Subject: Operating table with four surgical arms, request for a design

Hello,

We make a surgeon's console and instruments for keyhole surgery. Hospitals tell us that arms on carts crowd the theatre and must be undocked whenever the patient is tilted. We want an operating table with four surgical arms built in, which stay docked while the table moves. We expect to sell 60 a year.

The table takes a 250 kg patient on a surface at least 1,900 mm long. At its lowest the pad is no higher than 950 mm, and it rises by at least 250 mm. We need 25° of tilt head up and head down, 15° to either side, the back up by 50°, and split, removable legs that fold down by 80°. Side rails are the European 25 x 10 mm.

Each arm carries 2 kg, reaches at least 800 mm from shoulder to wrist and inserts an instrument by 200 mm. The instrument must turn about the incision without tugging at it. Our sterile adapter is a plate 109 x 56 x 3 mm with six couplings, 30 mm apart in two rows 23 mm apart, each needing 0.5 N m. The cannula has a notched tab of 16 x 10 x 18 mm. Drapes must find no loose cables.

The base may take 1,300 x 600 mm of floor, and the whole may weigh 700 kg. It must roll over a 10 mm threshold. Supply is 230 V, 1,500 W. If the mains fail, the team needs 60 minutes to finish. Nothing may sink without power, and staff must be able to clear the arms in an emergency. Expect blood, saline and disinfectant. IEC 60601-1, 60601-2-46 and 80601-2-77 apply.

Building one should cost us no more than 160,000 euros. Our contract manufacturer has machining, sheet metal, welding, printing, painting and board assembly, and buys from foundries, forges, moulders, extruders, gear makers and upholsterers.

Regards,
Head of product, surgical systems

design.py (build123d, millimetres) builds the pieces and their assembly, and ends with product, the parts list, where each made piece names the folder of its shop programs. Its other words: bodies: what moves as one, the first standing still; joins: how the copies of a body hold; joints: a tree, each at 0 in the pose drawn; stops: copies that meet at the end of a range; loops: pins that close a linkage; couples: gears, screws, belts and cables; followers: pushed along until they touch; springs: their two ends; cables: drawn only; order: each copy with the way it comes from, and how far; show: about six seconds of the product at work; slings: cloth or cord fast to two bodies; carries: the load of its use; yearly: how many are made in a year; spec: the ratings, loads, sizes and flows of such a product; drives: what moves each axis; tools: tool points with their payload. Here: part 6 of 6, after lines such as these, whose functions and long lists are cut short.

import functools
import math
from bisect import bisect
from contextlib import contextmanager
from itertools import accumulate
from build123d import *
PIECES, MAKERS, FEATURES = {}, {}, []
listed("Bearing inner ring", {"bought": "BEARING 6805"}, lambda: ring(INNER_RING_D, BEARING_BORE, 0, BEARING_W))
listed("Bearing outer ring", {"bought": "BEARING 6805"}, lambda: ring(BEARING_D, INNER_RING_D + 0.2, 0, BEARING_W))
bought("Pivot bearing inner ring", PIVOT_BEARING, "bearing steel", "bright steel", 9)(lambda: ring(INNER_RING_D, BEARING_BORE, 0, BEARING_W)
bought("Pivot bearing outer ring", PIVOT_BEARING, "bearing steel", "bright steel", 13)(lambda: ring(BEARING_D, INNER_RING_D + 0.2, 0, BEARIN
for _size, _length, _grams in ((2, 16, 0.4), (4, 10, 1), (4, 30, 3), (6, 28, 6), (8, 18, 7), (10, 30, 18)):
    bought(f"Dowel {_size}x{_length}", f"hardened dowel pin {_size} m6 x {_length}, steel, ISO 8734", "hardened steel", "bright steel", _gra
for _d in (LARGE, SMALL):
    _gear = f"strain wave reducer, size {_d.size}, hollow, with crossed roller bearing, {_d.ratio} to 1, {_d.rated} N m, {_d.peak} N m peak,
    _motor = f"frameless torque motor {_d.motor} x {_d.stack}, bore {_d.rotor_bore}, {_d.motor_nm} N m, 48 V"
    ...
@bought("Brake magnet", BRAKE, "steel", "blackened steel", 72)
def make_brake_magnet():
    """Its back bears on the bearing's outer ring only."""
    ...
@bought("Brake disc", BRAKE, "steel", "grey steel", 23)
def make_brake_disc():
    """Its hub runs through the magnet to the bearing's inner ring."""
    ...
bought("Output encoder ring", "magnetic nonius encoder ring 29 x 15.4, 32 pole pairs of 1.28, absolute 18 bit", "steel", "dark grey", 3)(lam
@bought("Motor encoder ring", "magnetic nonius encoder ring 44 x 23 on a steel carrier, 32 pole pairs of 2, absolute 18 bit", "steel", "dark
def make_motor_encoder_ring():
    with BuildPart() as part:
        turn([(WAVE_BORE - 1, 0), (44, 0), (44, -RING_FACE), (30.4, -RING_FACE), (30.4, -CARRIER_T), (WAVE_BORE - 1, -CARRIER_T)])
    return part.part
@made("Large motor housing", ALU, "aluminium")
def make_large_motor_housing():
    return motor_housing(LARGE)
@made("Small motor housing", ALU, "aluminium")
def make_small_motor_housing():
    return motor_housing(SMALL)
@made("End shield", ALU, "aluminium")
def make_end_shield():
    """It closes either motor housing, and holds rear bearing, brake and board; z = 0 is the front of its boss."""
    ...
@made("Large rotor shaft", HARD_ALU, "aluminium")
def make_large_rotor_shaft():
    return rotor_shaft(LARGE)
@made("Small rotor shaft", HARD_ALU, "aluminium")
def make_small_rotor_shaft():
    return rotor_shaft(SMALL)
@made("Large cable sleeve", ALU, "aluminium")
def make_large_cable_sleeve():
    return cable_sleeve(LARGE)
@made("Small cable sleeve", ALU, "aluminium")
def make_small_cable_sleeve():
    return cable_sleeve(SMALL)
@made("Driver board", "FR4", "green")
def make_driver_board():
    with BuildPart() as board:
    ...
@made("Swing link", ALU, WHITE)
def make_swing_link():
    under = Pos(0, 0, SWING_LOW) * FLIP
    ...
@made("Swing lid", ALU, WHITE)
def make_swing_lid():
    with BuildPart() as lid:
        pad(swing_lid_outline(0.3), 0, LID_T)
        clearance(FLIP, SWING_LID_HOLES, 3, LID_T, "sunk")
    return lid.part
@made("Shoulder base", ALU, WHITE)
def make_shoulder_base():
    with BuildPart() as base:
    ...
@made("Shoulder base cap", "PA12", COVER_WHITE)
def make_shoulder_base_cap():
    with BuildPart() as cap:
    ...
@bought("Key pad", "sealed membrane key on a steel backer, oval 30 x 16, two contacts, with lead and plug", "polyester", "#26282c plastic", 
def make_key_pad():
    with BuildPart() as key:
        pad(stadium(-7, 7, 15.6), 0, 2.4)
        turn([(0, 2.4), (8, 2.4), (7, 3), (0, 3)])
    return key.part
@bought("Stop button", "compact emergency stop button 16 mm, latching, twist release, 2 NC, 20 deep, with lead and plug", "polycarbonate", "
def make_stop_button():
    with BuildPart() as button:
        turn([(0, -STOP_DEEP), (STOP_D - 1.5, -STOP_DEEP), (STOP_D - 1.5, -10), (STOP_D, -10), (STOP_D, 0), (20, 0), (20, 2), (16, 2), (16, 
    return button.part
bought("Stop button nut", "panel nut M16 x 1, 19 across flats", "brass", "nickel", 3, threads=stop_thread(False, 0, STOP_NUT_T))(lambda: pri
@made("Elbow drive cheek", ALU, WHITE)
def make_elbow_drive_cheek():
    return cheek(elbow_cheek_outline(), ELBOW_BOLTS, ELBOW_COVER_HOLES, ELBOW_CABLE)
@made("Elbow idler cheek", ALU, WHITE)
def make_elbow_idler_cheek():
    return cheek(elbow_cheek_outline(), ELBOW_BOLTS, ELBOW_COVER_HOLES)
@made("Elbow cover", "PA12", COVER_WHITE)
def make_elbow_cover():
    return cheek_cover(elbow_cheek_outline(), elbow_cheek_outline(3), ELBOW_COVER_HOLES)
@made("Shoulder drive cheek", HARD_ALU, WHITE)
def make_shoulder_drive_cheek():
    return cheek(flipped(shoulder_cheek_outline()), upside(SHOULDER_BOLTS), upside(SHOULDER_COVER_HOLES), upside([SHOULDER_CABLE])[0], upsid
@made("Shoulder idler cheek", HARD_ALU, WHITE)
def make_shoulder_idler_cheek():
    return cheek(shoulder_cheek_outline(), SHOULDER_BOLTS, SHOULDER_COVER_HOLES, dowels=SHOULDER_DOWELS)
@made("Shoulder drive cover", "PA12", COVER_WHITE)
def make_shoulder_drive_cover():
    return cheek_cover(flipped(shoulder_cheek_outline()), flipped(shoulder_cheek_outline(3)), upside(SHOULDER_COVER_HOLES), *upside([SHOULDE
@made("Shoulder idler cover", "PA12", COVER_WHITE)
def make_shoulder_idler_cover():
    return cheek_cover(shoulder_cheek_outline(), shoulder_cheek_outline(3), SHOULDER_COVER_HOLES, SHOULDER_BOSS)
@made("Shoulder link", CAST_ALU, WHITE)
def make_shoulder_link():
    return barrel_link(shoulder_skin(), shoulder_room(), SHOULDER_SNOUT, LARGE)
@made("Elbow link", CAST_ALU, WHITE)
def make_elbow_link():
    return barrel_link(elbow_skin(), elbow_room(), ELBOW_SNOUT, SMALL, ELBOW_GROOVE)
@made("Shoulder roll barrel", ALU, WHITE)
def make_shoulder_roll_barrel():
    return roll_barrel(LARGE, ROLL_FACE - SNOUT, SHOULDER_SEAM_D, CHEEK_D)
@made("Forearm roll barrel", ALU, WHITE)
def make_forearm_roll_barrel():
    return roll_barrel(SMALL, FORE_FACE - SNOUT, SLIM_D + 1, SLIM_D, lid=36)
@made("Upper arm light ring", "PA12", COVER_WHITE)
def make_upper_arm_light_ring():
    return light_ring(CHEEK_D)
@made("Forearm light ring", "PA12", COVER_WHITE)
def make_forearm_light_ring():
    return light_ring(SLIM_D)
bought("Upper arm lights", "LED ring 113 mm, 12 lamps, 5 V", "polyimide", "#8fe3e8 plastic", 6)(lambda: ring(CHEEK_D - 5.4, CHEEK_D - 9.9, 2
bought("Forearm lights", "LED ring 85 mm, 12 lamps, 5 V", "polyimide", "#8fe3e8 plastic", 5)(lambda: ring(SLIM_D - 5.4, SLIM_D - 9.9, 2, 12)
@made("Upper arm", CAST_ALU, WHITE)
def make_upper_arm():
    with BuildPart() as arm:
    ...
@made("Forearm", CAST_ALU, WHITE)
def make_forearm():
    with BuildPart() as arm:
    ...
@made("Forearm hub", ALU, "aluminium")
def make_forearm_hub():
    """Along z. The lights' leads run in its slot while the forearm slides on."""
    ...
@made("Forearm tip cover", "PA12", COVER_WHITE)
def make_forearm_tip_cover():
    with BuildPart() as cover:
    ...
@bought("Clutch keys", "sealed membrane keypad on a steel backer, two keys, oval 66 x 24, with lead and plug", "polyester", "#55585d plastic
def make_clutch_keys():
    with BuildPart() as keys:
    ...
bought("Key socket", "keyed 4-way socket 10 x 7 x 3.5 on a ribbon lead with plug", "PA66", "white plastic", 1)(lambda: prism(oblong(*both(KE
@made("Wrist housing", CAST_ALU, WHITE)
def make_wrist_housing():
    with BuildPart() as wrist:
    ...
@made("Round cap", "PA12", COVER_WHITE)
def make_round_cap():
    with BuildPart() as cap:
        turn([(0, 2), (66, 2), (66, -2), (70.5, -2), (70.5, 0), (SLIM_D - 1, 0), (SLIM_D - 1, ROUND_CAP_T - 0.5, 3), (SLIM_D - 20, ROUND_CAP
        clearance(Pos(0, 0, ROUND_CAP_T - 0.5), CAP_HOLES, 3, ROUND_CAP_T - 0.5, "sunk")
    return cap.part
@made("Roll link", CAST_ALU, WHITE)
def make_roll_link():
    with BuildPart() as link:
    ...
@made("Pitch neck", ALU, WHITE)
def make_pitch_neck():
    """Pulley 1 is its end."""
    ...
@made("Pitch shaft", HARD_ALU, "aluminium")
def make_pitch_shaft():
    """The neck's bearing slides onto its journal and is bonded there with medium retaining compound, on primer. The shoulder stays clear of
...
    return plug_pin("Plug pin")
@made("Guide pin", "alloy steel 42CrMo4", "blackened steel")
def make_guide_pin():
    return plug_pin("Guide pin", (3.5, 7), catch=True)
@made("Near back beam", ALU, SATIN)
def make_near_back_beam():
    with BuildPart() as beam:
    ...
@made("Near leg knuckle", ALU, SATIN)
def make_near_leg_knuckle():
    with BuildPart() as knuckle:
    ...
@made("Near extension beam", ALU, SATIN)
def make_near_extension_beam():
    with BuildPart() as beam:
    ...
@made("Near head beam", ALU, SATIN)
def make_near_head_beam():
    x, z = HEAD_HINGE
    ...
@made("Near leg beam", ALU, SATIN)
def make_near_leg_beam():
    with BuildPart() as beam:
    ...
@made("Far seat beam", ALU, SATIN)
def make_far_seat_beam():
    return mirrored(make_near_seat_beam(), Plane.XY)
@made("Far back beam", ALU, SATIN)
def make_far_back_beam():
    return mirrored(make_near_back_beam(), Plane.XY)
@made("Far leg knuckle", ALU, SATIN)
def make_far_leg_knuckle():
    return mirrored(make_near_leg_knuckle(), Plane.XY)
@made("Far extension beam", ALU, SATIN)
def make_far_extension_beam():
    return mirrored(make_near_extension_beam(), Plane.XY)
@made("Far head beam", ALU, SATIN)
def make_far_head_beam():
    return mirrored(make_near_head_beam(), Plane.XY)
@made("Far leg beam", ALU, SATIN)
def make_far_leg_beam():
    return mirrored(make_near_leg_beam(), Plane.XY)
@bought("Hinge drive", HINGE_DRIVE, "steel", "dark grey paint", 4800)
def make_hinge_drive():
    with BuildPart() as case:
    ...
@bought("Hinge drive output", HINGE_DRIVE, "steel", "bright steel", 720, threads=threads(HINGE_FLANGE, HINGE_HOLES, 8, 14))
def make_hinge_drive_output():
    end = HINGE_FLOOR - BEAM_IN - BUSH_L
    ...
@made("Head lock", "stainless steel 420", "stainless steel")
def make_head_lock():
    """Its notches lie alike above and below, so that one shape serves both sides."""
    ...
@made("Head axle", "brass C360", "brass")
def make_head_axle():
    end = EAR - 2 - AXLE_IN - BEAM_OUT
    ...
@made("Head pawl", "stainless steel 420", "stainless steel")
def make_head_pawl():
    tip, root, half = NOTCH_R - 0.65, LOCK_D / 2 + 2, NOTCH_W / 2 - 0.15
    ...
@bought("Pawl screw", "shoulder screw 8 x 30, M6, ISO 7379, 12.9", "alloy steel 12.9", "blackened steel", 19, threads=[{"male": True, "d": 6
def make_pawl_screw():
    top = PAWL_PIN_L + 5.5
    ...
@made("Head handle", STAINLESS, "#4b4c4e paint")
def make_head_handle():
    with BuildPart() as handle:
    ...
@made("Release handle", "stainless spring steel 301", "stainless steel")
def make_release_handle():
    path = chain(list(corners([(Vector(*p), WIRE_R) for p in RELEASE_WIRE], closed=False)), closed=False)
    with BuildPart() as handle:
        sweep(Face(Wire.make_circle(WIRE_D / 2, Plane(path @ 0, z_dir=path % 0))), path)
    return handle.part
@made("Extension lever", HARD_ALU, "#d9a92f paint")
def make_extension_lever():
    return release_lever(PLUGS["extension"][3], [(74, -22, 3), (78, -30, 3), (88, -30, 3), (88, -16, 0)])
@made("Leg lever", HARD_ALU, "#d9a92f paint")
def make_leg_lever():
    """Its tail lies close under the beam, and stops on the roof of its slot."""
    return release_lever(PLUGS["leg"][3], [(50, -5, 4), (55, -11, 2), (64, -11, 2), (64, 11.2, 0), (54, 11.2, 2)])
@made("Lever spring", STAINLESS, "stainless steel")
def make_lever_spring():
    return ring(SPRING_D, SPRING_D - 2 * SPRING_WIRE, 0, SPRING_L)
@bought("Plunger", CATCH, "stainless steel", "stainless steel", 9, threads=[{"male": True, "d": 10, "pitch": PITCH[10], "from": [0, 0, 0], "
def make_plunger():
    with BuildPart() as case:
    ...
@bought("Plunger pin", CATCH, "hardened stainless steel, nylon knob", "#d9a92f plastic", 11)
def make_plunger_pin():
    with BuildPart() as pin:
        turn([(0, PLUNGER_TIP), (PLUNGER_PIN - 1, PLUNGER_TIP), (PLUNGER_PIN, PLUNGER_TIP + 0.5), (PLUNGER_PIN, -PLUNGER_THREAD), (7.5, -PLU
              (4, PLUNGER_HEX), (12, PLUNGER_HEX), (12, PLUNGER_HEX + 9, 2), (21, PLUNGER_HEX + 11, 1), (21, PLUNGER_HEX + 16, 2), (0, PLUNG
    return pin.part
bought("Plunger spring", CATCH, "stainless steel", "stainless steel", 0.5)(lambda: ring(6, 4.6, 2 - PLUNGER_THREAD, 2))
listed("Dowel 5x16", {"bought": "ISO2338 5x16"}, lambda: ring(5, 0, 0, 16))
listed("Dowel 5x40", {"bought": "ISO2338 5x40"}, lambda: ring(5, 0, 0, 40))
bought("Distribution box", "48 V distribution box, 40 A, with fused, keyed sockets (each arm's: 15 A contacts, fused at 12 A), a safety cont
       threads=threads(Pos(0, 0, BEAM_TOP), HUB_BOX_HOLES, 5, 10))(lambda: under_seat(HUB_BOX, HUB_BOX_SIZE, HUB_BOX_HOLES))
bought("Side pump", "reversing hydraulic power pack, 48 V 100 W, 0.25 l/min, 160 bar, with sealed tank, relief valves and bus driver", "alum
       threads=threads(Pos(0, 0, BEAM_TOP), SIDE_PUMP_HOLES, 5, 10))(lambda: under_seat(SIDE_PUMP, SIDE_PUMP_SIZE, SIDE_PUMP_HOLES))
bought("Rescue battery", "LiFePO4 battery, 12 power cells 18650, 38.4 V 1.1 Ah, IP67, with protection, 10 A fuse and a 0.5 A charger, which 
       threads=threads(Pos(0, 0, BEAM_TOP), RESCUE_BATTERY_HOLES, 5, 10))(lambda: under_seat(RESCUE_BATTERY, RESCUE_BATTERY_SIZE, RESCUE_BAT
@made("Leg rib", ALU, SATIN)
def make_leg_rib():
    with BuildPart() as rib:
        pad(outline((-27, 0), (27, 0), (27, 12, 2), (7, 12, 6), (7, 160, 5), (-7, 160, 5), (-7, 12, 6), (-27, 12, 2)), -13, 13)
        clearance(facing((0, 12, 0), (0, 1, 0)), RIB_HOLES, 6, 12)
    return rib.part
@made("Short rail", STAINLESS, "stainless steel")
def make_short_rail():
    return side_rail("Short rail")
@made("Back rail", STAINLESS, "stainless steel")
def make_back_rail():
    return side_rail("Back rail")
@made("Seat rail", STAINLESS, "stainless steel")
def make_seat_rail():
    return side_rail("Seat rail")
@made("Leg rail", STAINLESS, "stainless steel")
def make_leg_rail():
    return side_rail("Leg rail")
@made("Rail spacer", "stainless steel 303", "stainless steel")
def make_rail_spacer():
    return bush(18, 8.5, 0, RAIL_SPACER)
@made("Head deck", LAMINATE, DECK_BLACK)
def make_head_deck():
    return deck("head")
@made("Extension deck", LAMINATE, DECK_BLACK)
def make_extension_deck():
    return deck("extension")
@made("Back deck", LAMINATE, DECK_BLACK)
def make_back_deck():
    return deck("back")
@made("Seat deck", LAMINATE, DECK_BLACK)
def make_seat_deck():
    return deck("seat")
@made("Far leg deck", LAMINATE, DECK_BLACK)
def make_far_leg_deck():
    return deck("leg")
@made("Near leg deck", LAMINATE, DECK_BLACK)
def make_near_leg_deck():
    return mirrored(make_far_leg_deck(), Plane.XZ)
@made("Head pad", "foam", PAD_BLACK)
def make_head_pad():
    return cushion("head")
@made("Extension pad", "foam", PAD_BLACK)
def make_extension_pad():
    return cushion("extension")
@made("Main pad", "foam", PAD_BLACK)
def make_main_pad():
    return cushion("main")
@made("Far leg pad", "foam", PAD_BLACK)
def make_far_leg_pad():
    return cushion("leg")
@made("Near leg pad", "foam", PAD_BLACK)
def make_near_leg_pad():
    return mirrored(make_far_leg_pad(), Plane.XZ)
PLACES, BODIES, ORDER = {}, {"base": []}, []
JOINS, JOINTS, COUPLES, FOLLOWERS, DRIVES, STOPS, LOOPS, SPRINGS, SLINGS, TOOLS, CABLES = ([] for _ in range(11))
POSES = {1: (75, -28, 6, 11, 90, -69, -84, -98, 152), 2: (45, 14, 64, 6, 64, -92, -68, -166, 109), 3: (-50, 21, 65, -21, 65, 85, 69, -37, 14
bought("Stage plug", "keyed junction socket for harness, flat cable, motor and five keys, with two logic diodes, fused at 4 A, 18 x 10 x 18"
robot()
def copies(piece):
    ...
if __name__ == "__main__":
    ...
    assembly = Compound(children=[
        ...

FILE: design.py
        *copies("Screw M2.5x4"),  # Screw M2.5x4
        *copies("Weld standoff"),  # Weld standoff
        *copies("Shroud wiper"),  # Shroud wiper
        *copies("End cover"),  # End cover
        *copies("Seam strip"),  # Seam strip
        *copies("Seam gasket"),  # Seam gasket
        *copies("Collar"),  # Collar
        *copies("Inner shroud"),  # Inner shroud
        *copies("Upper shroud"),  # Upper shroud
        *copies("Gimbal"),  # Gimbal
        *copies("Pivot bush"),  # Pivot bush
        *copies("Dowel 10x30"),  # Dowel 10x30
        *copies("Side tilt crank"),  # Side tilt crank
        *copies("Screw M8x35"),  # Screw M8x35
        *copies("Pivot pin"),  # Pivot pin
        *copies("Screw M6x25"),  # Screw M6x25
        *copies("Tilt pin"),  # Tilt pin
        *copies("Large washer"),  # Large washer
        *copies("Screw M10x16"),  # Screw M10x16
        *copies("Foot cross member"),  # Foot cross member
        *copies("Side actuator"),  # Side actuator
        *copies("Side rod"),  # Side rod
        *copies("Head cross member"),  # Head cross member
        *copies("Arm carrier"),  # Arm carrier
        *copies("Root cap"),  # Root cap
        *copies("Near seat beam"),  # Near seat beam
        *copies("Hinge drive"),  # Hinge drive
        *copies("Hinge drive output"),  # Hinge drive output
        *copies("Near back beam"),  # Near back beam
        *copies("Near leg knuckle"),  # Near leg knuckle
        *copies("Screw M10x50"),  # Screw M10x50
        *copies("Rail spacer"),  # Rail spacer
        *copies("Seat rail"),  # Seat rail
        *copies("Sunk screw M8x40"),  # Sunk screw M8x40
        *copies("Far seat beam"),  # Far seat beam
        *copies("Far back beam"),  # Far back beam
        *copies("Far leg knuckle"),  # Far leg knuckle
        *copies("Bellows"),  # Bellows
        *copies("Large reducer housing"),  # Large reducer housing
        *copies("Large reducer output"),  # Large reducer output
        *copies("Large wave generator"),  # Large wave generator
        *copies("Large lip seal"),  # Large lip seal
        *copies("Large cable sleeve"),  # Large cable sleeve
        *copies("Large rotor shaft"),  # Large rotor shaft
        *copies("Large rotor"),  # Large rotor
        *copies("Large motor housing"),  # Large motor housing
        *copies("End shield"),  # End shield
        *copies("Bearing outer ring"),  # Bearing outer ring
        *copies("Bearing inner ring"),  # Bearing inner ring
        *copies("Large stator"),  # Large stator
        *copies("Brake magnet"),  # Brake magnet
        *copies("Brake disc"),  # Brake disc
        *copies("Motor encoder ring"),  # Motor encoder ring
        *copies("Output encoder ring"),  # Output encoder ring
        *copies("Driver board"),  # Driver board
        *copies("Screw M2.5x6"),  # Screw M2.5x6
        *copies("Screw M4x20"),  # Screw M4x20
        *copies("Swing link"),  # Swing link
        *copies("Shoulder base"),  # Shoulder base
        *copies("Dowel 8x18"),  # Dowel 8x18
        *copies("Shoulder base cap"),  # Shoulder base cap
        *copies("Stop button"),  # Stop button
        *copies("Stop button nut"),  # Stop button nut
        *copies("Key pad"),  # Key pad
        *copies("Sunk screw M3x10"),  # Sunk screw M3x10
        *copies("Swing lid"),  # Swing lid
        *copies("Sunk screw M3x8"),  # Sunk screw M3x8
        *copies("Shoulder link"),  # Shoulder link
        *copies("Shoulder roll barrel"),  # Shoulder roll barrel
        *copies("Shoulder drive cheek"),  # Shoulder drive cheek
        *copies("Screw M6x16"),  # Screw M6x16
        *copies("Screw M6x14"),  # Screw M6x14
        *copies("Shoulder idler cheek"),  # Shoulder idler cheek
        *copies("Shoulder drive cover"),  # Shoulder drive cover
        *copies("Sunk screw M3x12"),  # Sunk screw M3x12
        *copies("Shoulder idler cover"),  # Shoulder idler cover
        *copies("Upper arm"),  # Upper arm
        *copies("Upper arm lights"),  # Upper arm lights
        *copies("Upper arm light ring"),  # Upper arm light ring
        *copies("Elbow link"),  # Elbow link
        *copies("Forearm roll barrel"),  # Forearm roll barrel
        *copies("Screw M5x20"),  # Screw M5x20
        *copies("Elbow drive cheek"),  # Elbow drive cheek
        *copies("Elbow idler cheek"),  # Elbow idler cheek
        *copies("Elbow cover"),  # Elbow cover
        *copies("Small reducer housing"),  # Small reducer housing
        *copies("Small reducer output"),  # Small reducer output
        *copies("Small wave generator"),  # Small wave generator
        *copies("Small lip seal"),  # Small lip seal
        *copies("Small cable sleeve"),  # Small cable sleeve
        *copies("Small rotor shaft"),  # Small rotor shaft
        *copies("Small rotor"),  # Small rotor
        *copies("Small motor housing"),  # Small motor housing
        *copies("Small stator"),  # Small stator
        *copies("Forearm hub"),  # Forearm hub
        *copies("Screw M4x16"),  # Screw M4x16
        *copies("Forearm"),  # Forearm
        *copies("Forearm lights"),  # Forearm lights
        *copies("Forearm light ring"),  # Forearm light ring
        *copies("Clutch keys"),  # Clutch keys
        *copies("Sunk screw M4x16"),  # Sunk screw M4x16
        *copies("Wrist housing"),  # Wrist housing
        *copies("Round cap"),  # Round cap
        *copies("Roll link"),  # Roll link
        *copies("Pitch shaft"),  # Pitch shaft
        *copies("Pitch neck"),  # Pitch neck
        *copies("Screw M3x25"),  # Screw M3x25
        *copies("Band stud"),  # Band stud
        *copies("Neck bearing outer ring"),  # Neck bearing outer ring
        *copies("Neck bearing inner ring"),  # Neck bearing inner ring
        *copies("Dowel 4x10"),  # Dowel 4x10
        *copies("First pitch link"),  # First pitch link
        *copies("Pitch post"),  # Pitch post
        *copies("Sunk screw M4x12"),  # Sunk screw M4x12
        *copies("Link pulley"),  # Link pulley
        *copies("Pivot bearing outer ring"),  # Pivot bearing outer ring
        *copies("Pivot bearing inner ring"),  # Pivot bearing inner ring
        *copies("First band"),  # First band
        *copies("First pitch lid"),  # First pitch lid
        *copies("Window plug"),  # Window plug
        *copies("Second pitch link"),  # Second pitch link
        *copies("Post spacer"),  # Post spacer
        *copies("Cup pulley"),  # Cup pulley
        *copies("Stage"),  # Stage
        *copies("Stage key"),  # Stage key
        *copies("Top key"),  # Top key
        *copies("Spindle motor"),  # Spindle motor
        *copies("Spindle support"),  # Spindle support
        *copies("Spindle"),  # Spindle
        *copies("Spindle nut"),  # Spindle nut
        *copies("Stage rail"),  # Stage rail
        *copies("Stage block"),  # Stage block
        *copies("Screw M3x8"),  # Screw M3x8
        *copies("Stage plug"),  # Stage plug
        *copies("Carriage bracket"),  # Carriage bracket
        *copies("Sunk screw M3x6"),  # Sunk screw M3x6
        *copies("Stage strip"),  # Stage strip
        *copies("Carriage"),  # Carriage
        *copies("Sunk screw M2.5x8"),  # Sunk screw M2.5x8
        *copies("Tool board"),  # Tool board
        *copies("Screw M2.5x5"),  # Screw M2.5x5
        *copies("Carriage face"),  # Carriage face
        *copies("Disc motor"),  # Disc motor
        *copies("Disc motor shaft"),  # Disc motor shaft
        *copies("Sunk screw M2x6"),  # Sunk screw M2x6
        *copies("Disc spring"),  # Disc spring
        *copies("Drive disc"),  # Drive disc
        *copies("Dowel 2x16"),  # Dowel 2x16
        *copies("Adapter hook"),  # Adapter hook
        *copies("Sunk screw M3x20"),  # Sunk screw M3x20
        *copies("Latch spring"),  # Latch spring
        *copies("Tool latch"),  # Tool latch
        *copies("Dowel 4x30"),  # Dowel 4x30
        *copies("Stage spine"),  # Stage spine
        *copies("Cannula dock"),  # Cannula dock
        *copies("Screw M4x25"),  # Screw M4x25
        *copies("Dock key"),  # Dock key
        *copies("Stage stub"),  # Stage stub
        *copies("Second band"),  # Second band
        *copies("Second pitch lid"),  # Second pitch lid
        *copies("Forearm tip cover"),  # Forearm tip cover
        *copies("Key socket"),  # Key socket
        *copies("Lower bar"),  # Lower bar
        *copies("Screw M10x60"),  # Screw M10x60
        *copies("Back rail"),  # Back rail
        *copies("Seat deck"),  # Seat deck
        *copies("Distribution box"),  # Distribution box
        *copies("Sunk screw M5x16"),  # Sunk screw M5x16
        *copies("Side pump"),  # Side pump
        *copies("Rescue battery"),  # Rescue battery
        *copies("Back deck"),  # Back deck
        *copies("Main pad"),  # Main pad
        *copies("Near leg beam"),  # Near leg beam
        *copies("Plug pin"),  # Plug pin
        *copies("Guide pin"),  # Guide pin
        *copies("Leg rib"),  # Leg rib
        *copies("Leg rail"),  # Leg rail
        *copies("Near leg deck"),  # Near leg deck
        *copies("Near leg pad"),  # Near leg pad
        *copies("Lever spring"),  # Lever spring
        *copies("Leg lever"),  # Leg lever
        *copies("Dowel 5x40"),  # Dowel 5x40
        *copies("Plunger"),  # Plunger
        *copies("Plunger pin"),  # Plunger pin
        *copies("Plunger spring"),  # Plunger spring
        *copies("Far leg beam"),  # Far leg beam
        *copies("Far leg deck"),  # Far leg deck
        *copies("Far leg pad"),  # Far leg pad
        *copies("Extension deck"),  # Extension deck
        *copies("Near extension beam"),  # Near extension beam
        *copies("Far extension beam"),  # Far extension beam
        *copies("Dowel 5x16"),  # Dowel 5x16
        *copies("Head lock"),  # Head lock
        *copies("Head axle"),  # Head axle
        *copies("Near head beam"),  # Near head beam
        *copies("Head pawl"),  # Head pawl
        *copies("Pawl screw"),  # Pawl screw
        *copies("Release handle"),  # Release handle
        *copies("Far head beam"),  # Far head beam
        *copies("Head handle"),  # Head handle
        *copies("Short rail"),  # Short rail
        *copies("Head deck"),  # Head deck
        *copies("Head pad"),  # Head pad
        *copies("Extension pad"),  # Extension pad
        *copies("Extension lever"),  # Extension lever
    ])


def each_arm(**moves):
    """The same move for all four arms, or one value an arm; _ stands for a space in the joint's name."""
    return {f"{name.replace('_', ' ')} {k}": value[k - 1] if isinstance(value, tuple) else value for name, value in moves.items() for k in POSES}


def discs(angle):
    return {f"disc {k}.{n}": angle * (-1) ** n for k in POSES for n in range(1, len(DISCS) + 1)}


SHOW = [
    {"move": {"lift": 200, "tilt": -8, "side tilt": 3, "near leg": -15, "far leg": -15, **each_arm(A1_swing=(5, -3, -4, -6), A2_mount=(4, -3, 3, -4), J1_shoulder=(-3, -5, -5, -3))}, "seconds": 1.6},
    {"move": each_arm(J2_shoulder_roll=(4, -3, -4, -4), J3_elbow=(-5, -4, -4, -5), J4_forearm_roll=(-6, -5, 5, 6), J5_wrist=(8, 6, -6, -8)), "seconds": 1.1},
    {"move": {**each_arm(insertion=200, J7_pitch=(-25, 15, -20, -30)), **discs(120)}, "seconds": 1.2},
    {"move": {**each_arm(insertion=120, J6_roll=(15, 12, 12, 15), J7_pitch=(-10, -10, -5, -10)), **discs(-120)}, "seconds": 1.1},
    {"move": {**each_arm(insertion=0, J6_roll=0, J7_pitch=0), **discs(0)}, "seconds": 1},
]

product = {
    "name": "Operating table with four built-in surgical arms",
    "yearly": 60,
    "pieces": {name: PIECES[name] for name in PLACES},
    "bodies": BODIES,
    "joins": JOINS,
    "joints": JOINTS,
    "stops": STOPS,
    "loops": LOOPS,
    "couples": COUPLES,
    "followers": FOLLOWERS,
    "springs": SPRINGS,
    "slings": SLINGS,
    "drives": DRIVES,
    "tools": TOOLS,
    # Rails
    #   230 V, 7 A: mains inlet with a fuse in each pole -> grey cable -> power supply.
    #   Earth: mains inlet -> green lead -> its own stud on the base frame; a second stud -> green lead -> foot cross member. The covers are bonded through their standoffs, on masked seats.
    #   48 V, 31 A: power supply -> red cable -> power board, where each outlet has its own fuse. Every load works from 33 V up.
    #   Battery, 33 to 44 V: red cable -> 30 A fuse -> diodes -> the same rail, which it takes over without a gap when the mains fail; the computer then keeps the draw under 12 A.
    #     Its charger has its own 5 A fuse and lead, and runs only on the supply's 48 V.
    #   Power button -> power board: one pole opens the main switches of both logic rails, and with them the stop switches; the other switches the battery off at its terminals. It still charges; a broken lead leaves all on.
    #   Logic A and B, 4 A, which a stop doesn't cut: each has its own main switch, fuse and cable to the box, and its own core in each harness. Every board takes both through diodes and its own fuse, so either alone runs all.
    #     The computer (2 A, on A), the hand control socket (1 A, on B) and the drivers in the base (2 A, on B) have fuses of their own.
    #   48 V drives, 27 A: power board, behind two solid-state stop switches in series -> lift actuator (8 A), jack pump (3 A), trunk (16 A) -> distribution box.
    #     Neither supply nor battery takes current back: the shunt regulator, by its red lead on the lift's plug and behind that fuse, holds the rail at 52 V while the top sinks or the arms brake (6.3 A at most).
    # From the distribution box: tilt actuator (3.5 A), side pump (3 A), four hinge drives (2.5 A each), four arm harnesses (10 A each at most, fused at 12 A); the computer keeps their sum under 16 A.
    # Hydraulics: side pump -> two hoses -> the side cylinder, whose lock valves hold it without power and if a hose bursts; jack pump -> four hoses -> the jacks.
    # Buses: computer -> power board -> control cable -> box, five CAN FD pairs at 5 Mbit/s: one for each arm, and one for the table, which also runs to lift, jack pump and hand control socket.
    #   An arm's bus is one chain of 11 nodes, each with a crystal, from the computer's terminator to the tool board's: one command and 11 replies take 0.8 ms, for a cycle of 1 kHz.
    #   Actuators, pumps and hinge drives have their own drivers. The surgeon's console joins the computer through the console socket and the blue cable.
    # Harness: drive and return of 1.5 mm2 (13 A in the bundle), and two logic cores, two stop cores and the bus of 0.08 mm2, all PTFE. They lie loose in a braid, so that they twist freely in the sleeves.
    #   Drive and return run past the boards: the lengths join each other by keyed in-line plugs (XT30U, 15 A). Ahead of each, a tap of two 0.34 mm2 leads a pole is crimped on and sleeved; the last tap goes to the stage plug.
    #   Feed plug (10.2 x 5.2), tap (10 x 2) and control plug (7 x 3) are staggered, so that they pass their length's ways; they are plugged before the cartridge is seated, and the feed plug lies in the link with the spare length
    # Each arm joint: its driver board takes only its own current from the tap (3.4 A at rated load; two 3 A contacts a pole, and a 6 A fuse), and passes the six thin cores on.
    #   Red, yellow and blue leads: the motor's three phases, 6 A peak. Red and black pair: brake, 6 W, switched and held at 36 V by PWM.
    #   The board reads each encoder ring through a chip on its face. The J2 and J4 boards also feed the ring lights; A2 reads the key pad and takes the stop button's yellow lead, and J5 reads the clutch keys through the key socket.
    # Each tool drive: harness -> stage plug -> spindle motor (1 A, own driver, brake and encoder), and flat cable -> tool board, which reads the five keys and steps the drives' rail down to 24 V -> six disc motors (0.5 A each).
    #   Its controller and the discs' encoders are on the logic rails. Of the leads to spindle motor, disc motors and lights only the power pair is drawn
    # Stop: each button latches, and opens both stop cores of its harness. The box feeds each stop switch only while all four cores of its channel are live; either switch cuts the drives' rail, and all brakes close.
    #   The computer reads the voltage behind each switch and tries both at every start. They ramp up in 0.15 s, and only after a reset at the console or the hand control.
    # Keys: none opens a brake by itself. A brake's coil hangs on the rail of its own bridge, and its board opens it only once the motor carries the joint's weight, so a joint is always held by one or the other.
    #   While they are held, the key pad draws the arm up and clear by A1, A2 and J1 to J3, the clutch keys let a hand lead J4 to J7, weightless, and a stage key draws the instrument out; let go, the brakes close.
    # Rescue, 5 A: main switch B -> its own fuse -> yellow cable -> box. After a stop, or with the computer or the drives' rail dead, the box's standby controller switches it to one arm while a key of that arm is held,
    #   or to the table's drives for the hand control's override key, and moves them at a tenth of their speed, on mains or battery.
    #   The rescue battery charges from the yellow cable through the box. With mains and battery dead, a press on any stop button, whose contacts need no power, makes the box switch it in:
    #   5 A to the arm whose key is held, and 4 A at most to the arms' logic B cores. With that flat too everything stays held, and instruments and cannulas come off by their latches.
    # There is no fan: supply and computer are screwed to the iron frame, and each motor is bonded into its housing.
    "cables": CABLES,
    "order": ORDER,
    "show": SHOW,
    "carries": [{"on": ["Seat deck-1"], "newtons": 2450}, {"on": ["Back deck-1"], "newtons": 1660}, {"on": ["Near leg deck-1"], "newtons": 1320}, {"on": ["Head deck-1"], "newtons": 800}],
    "spec": {"grams": 600000, "volts": 230, "watts": 1500},
}
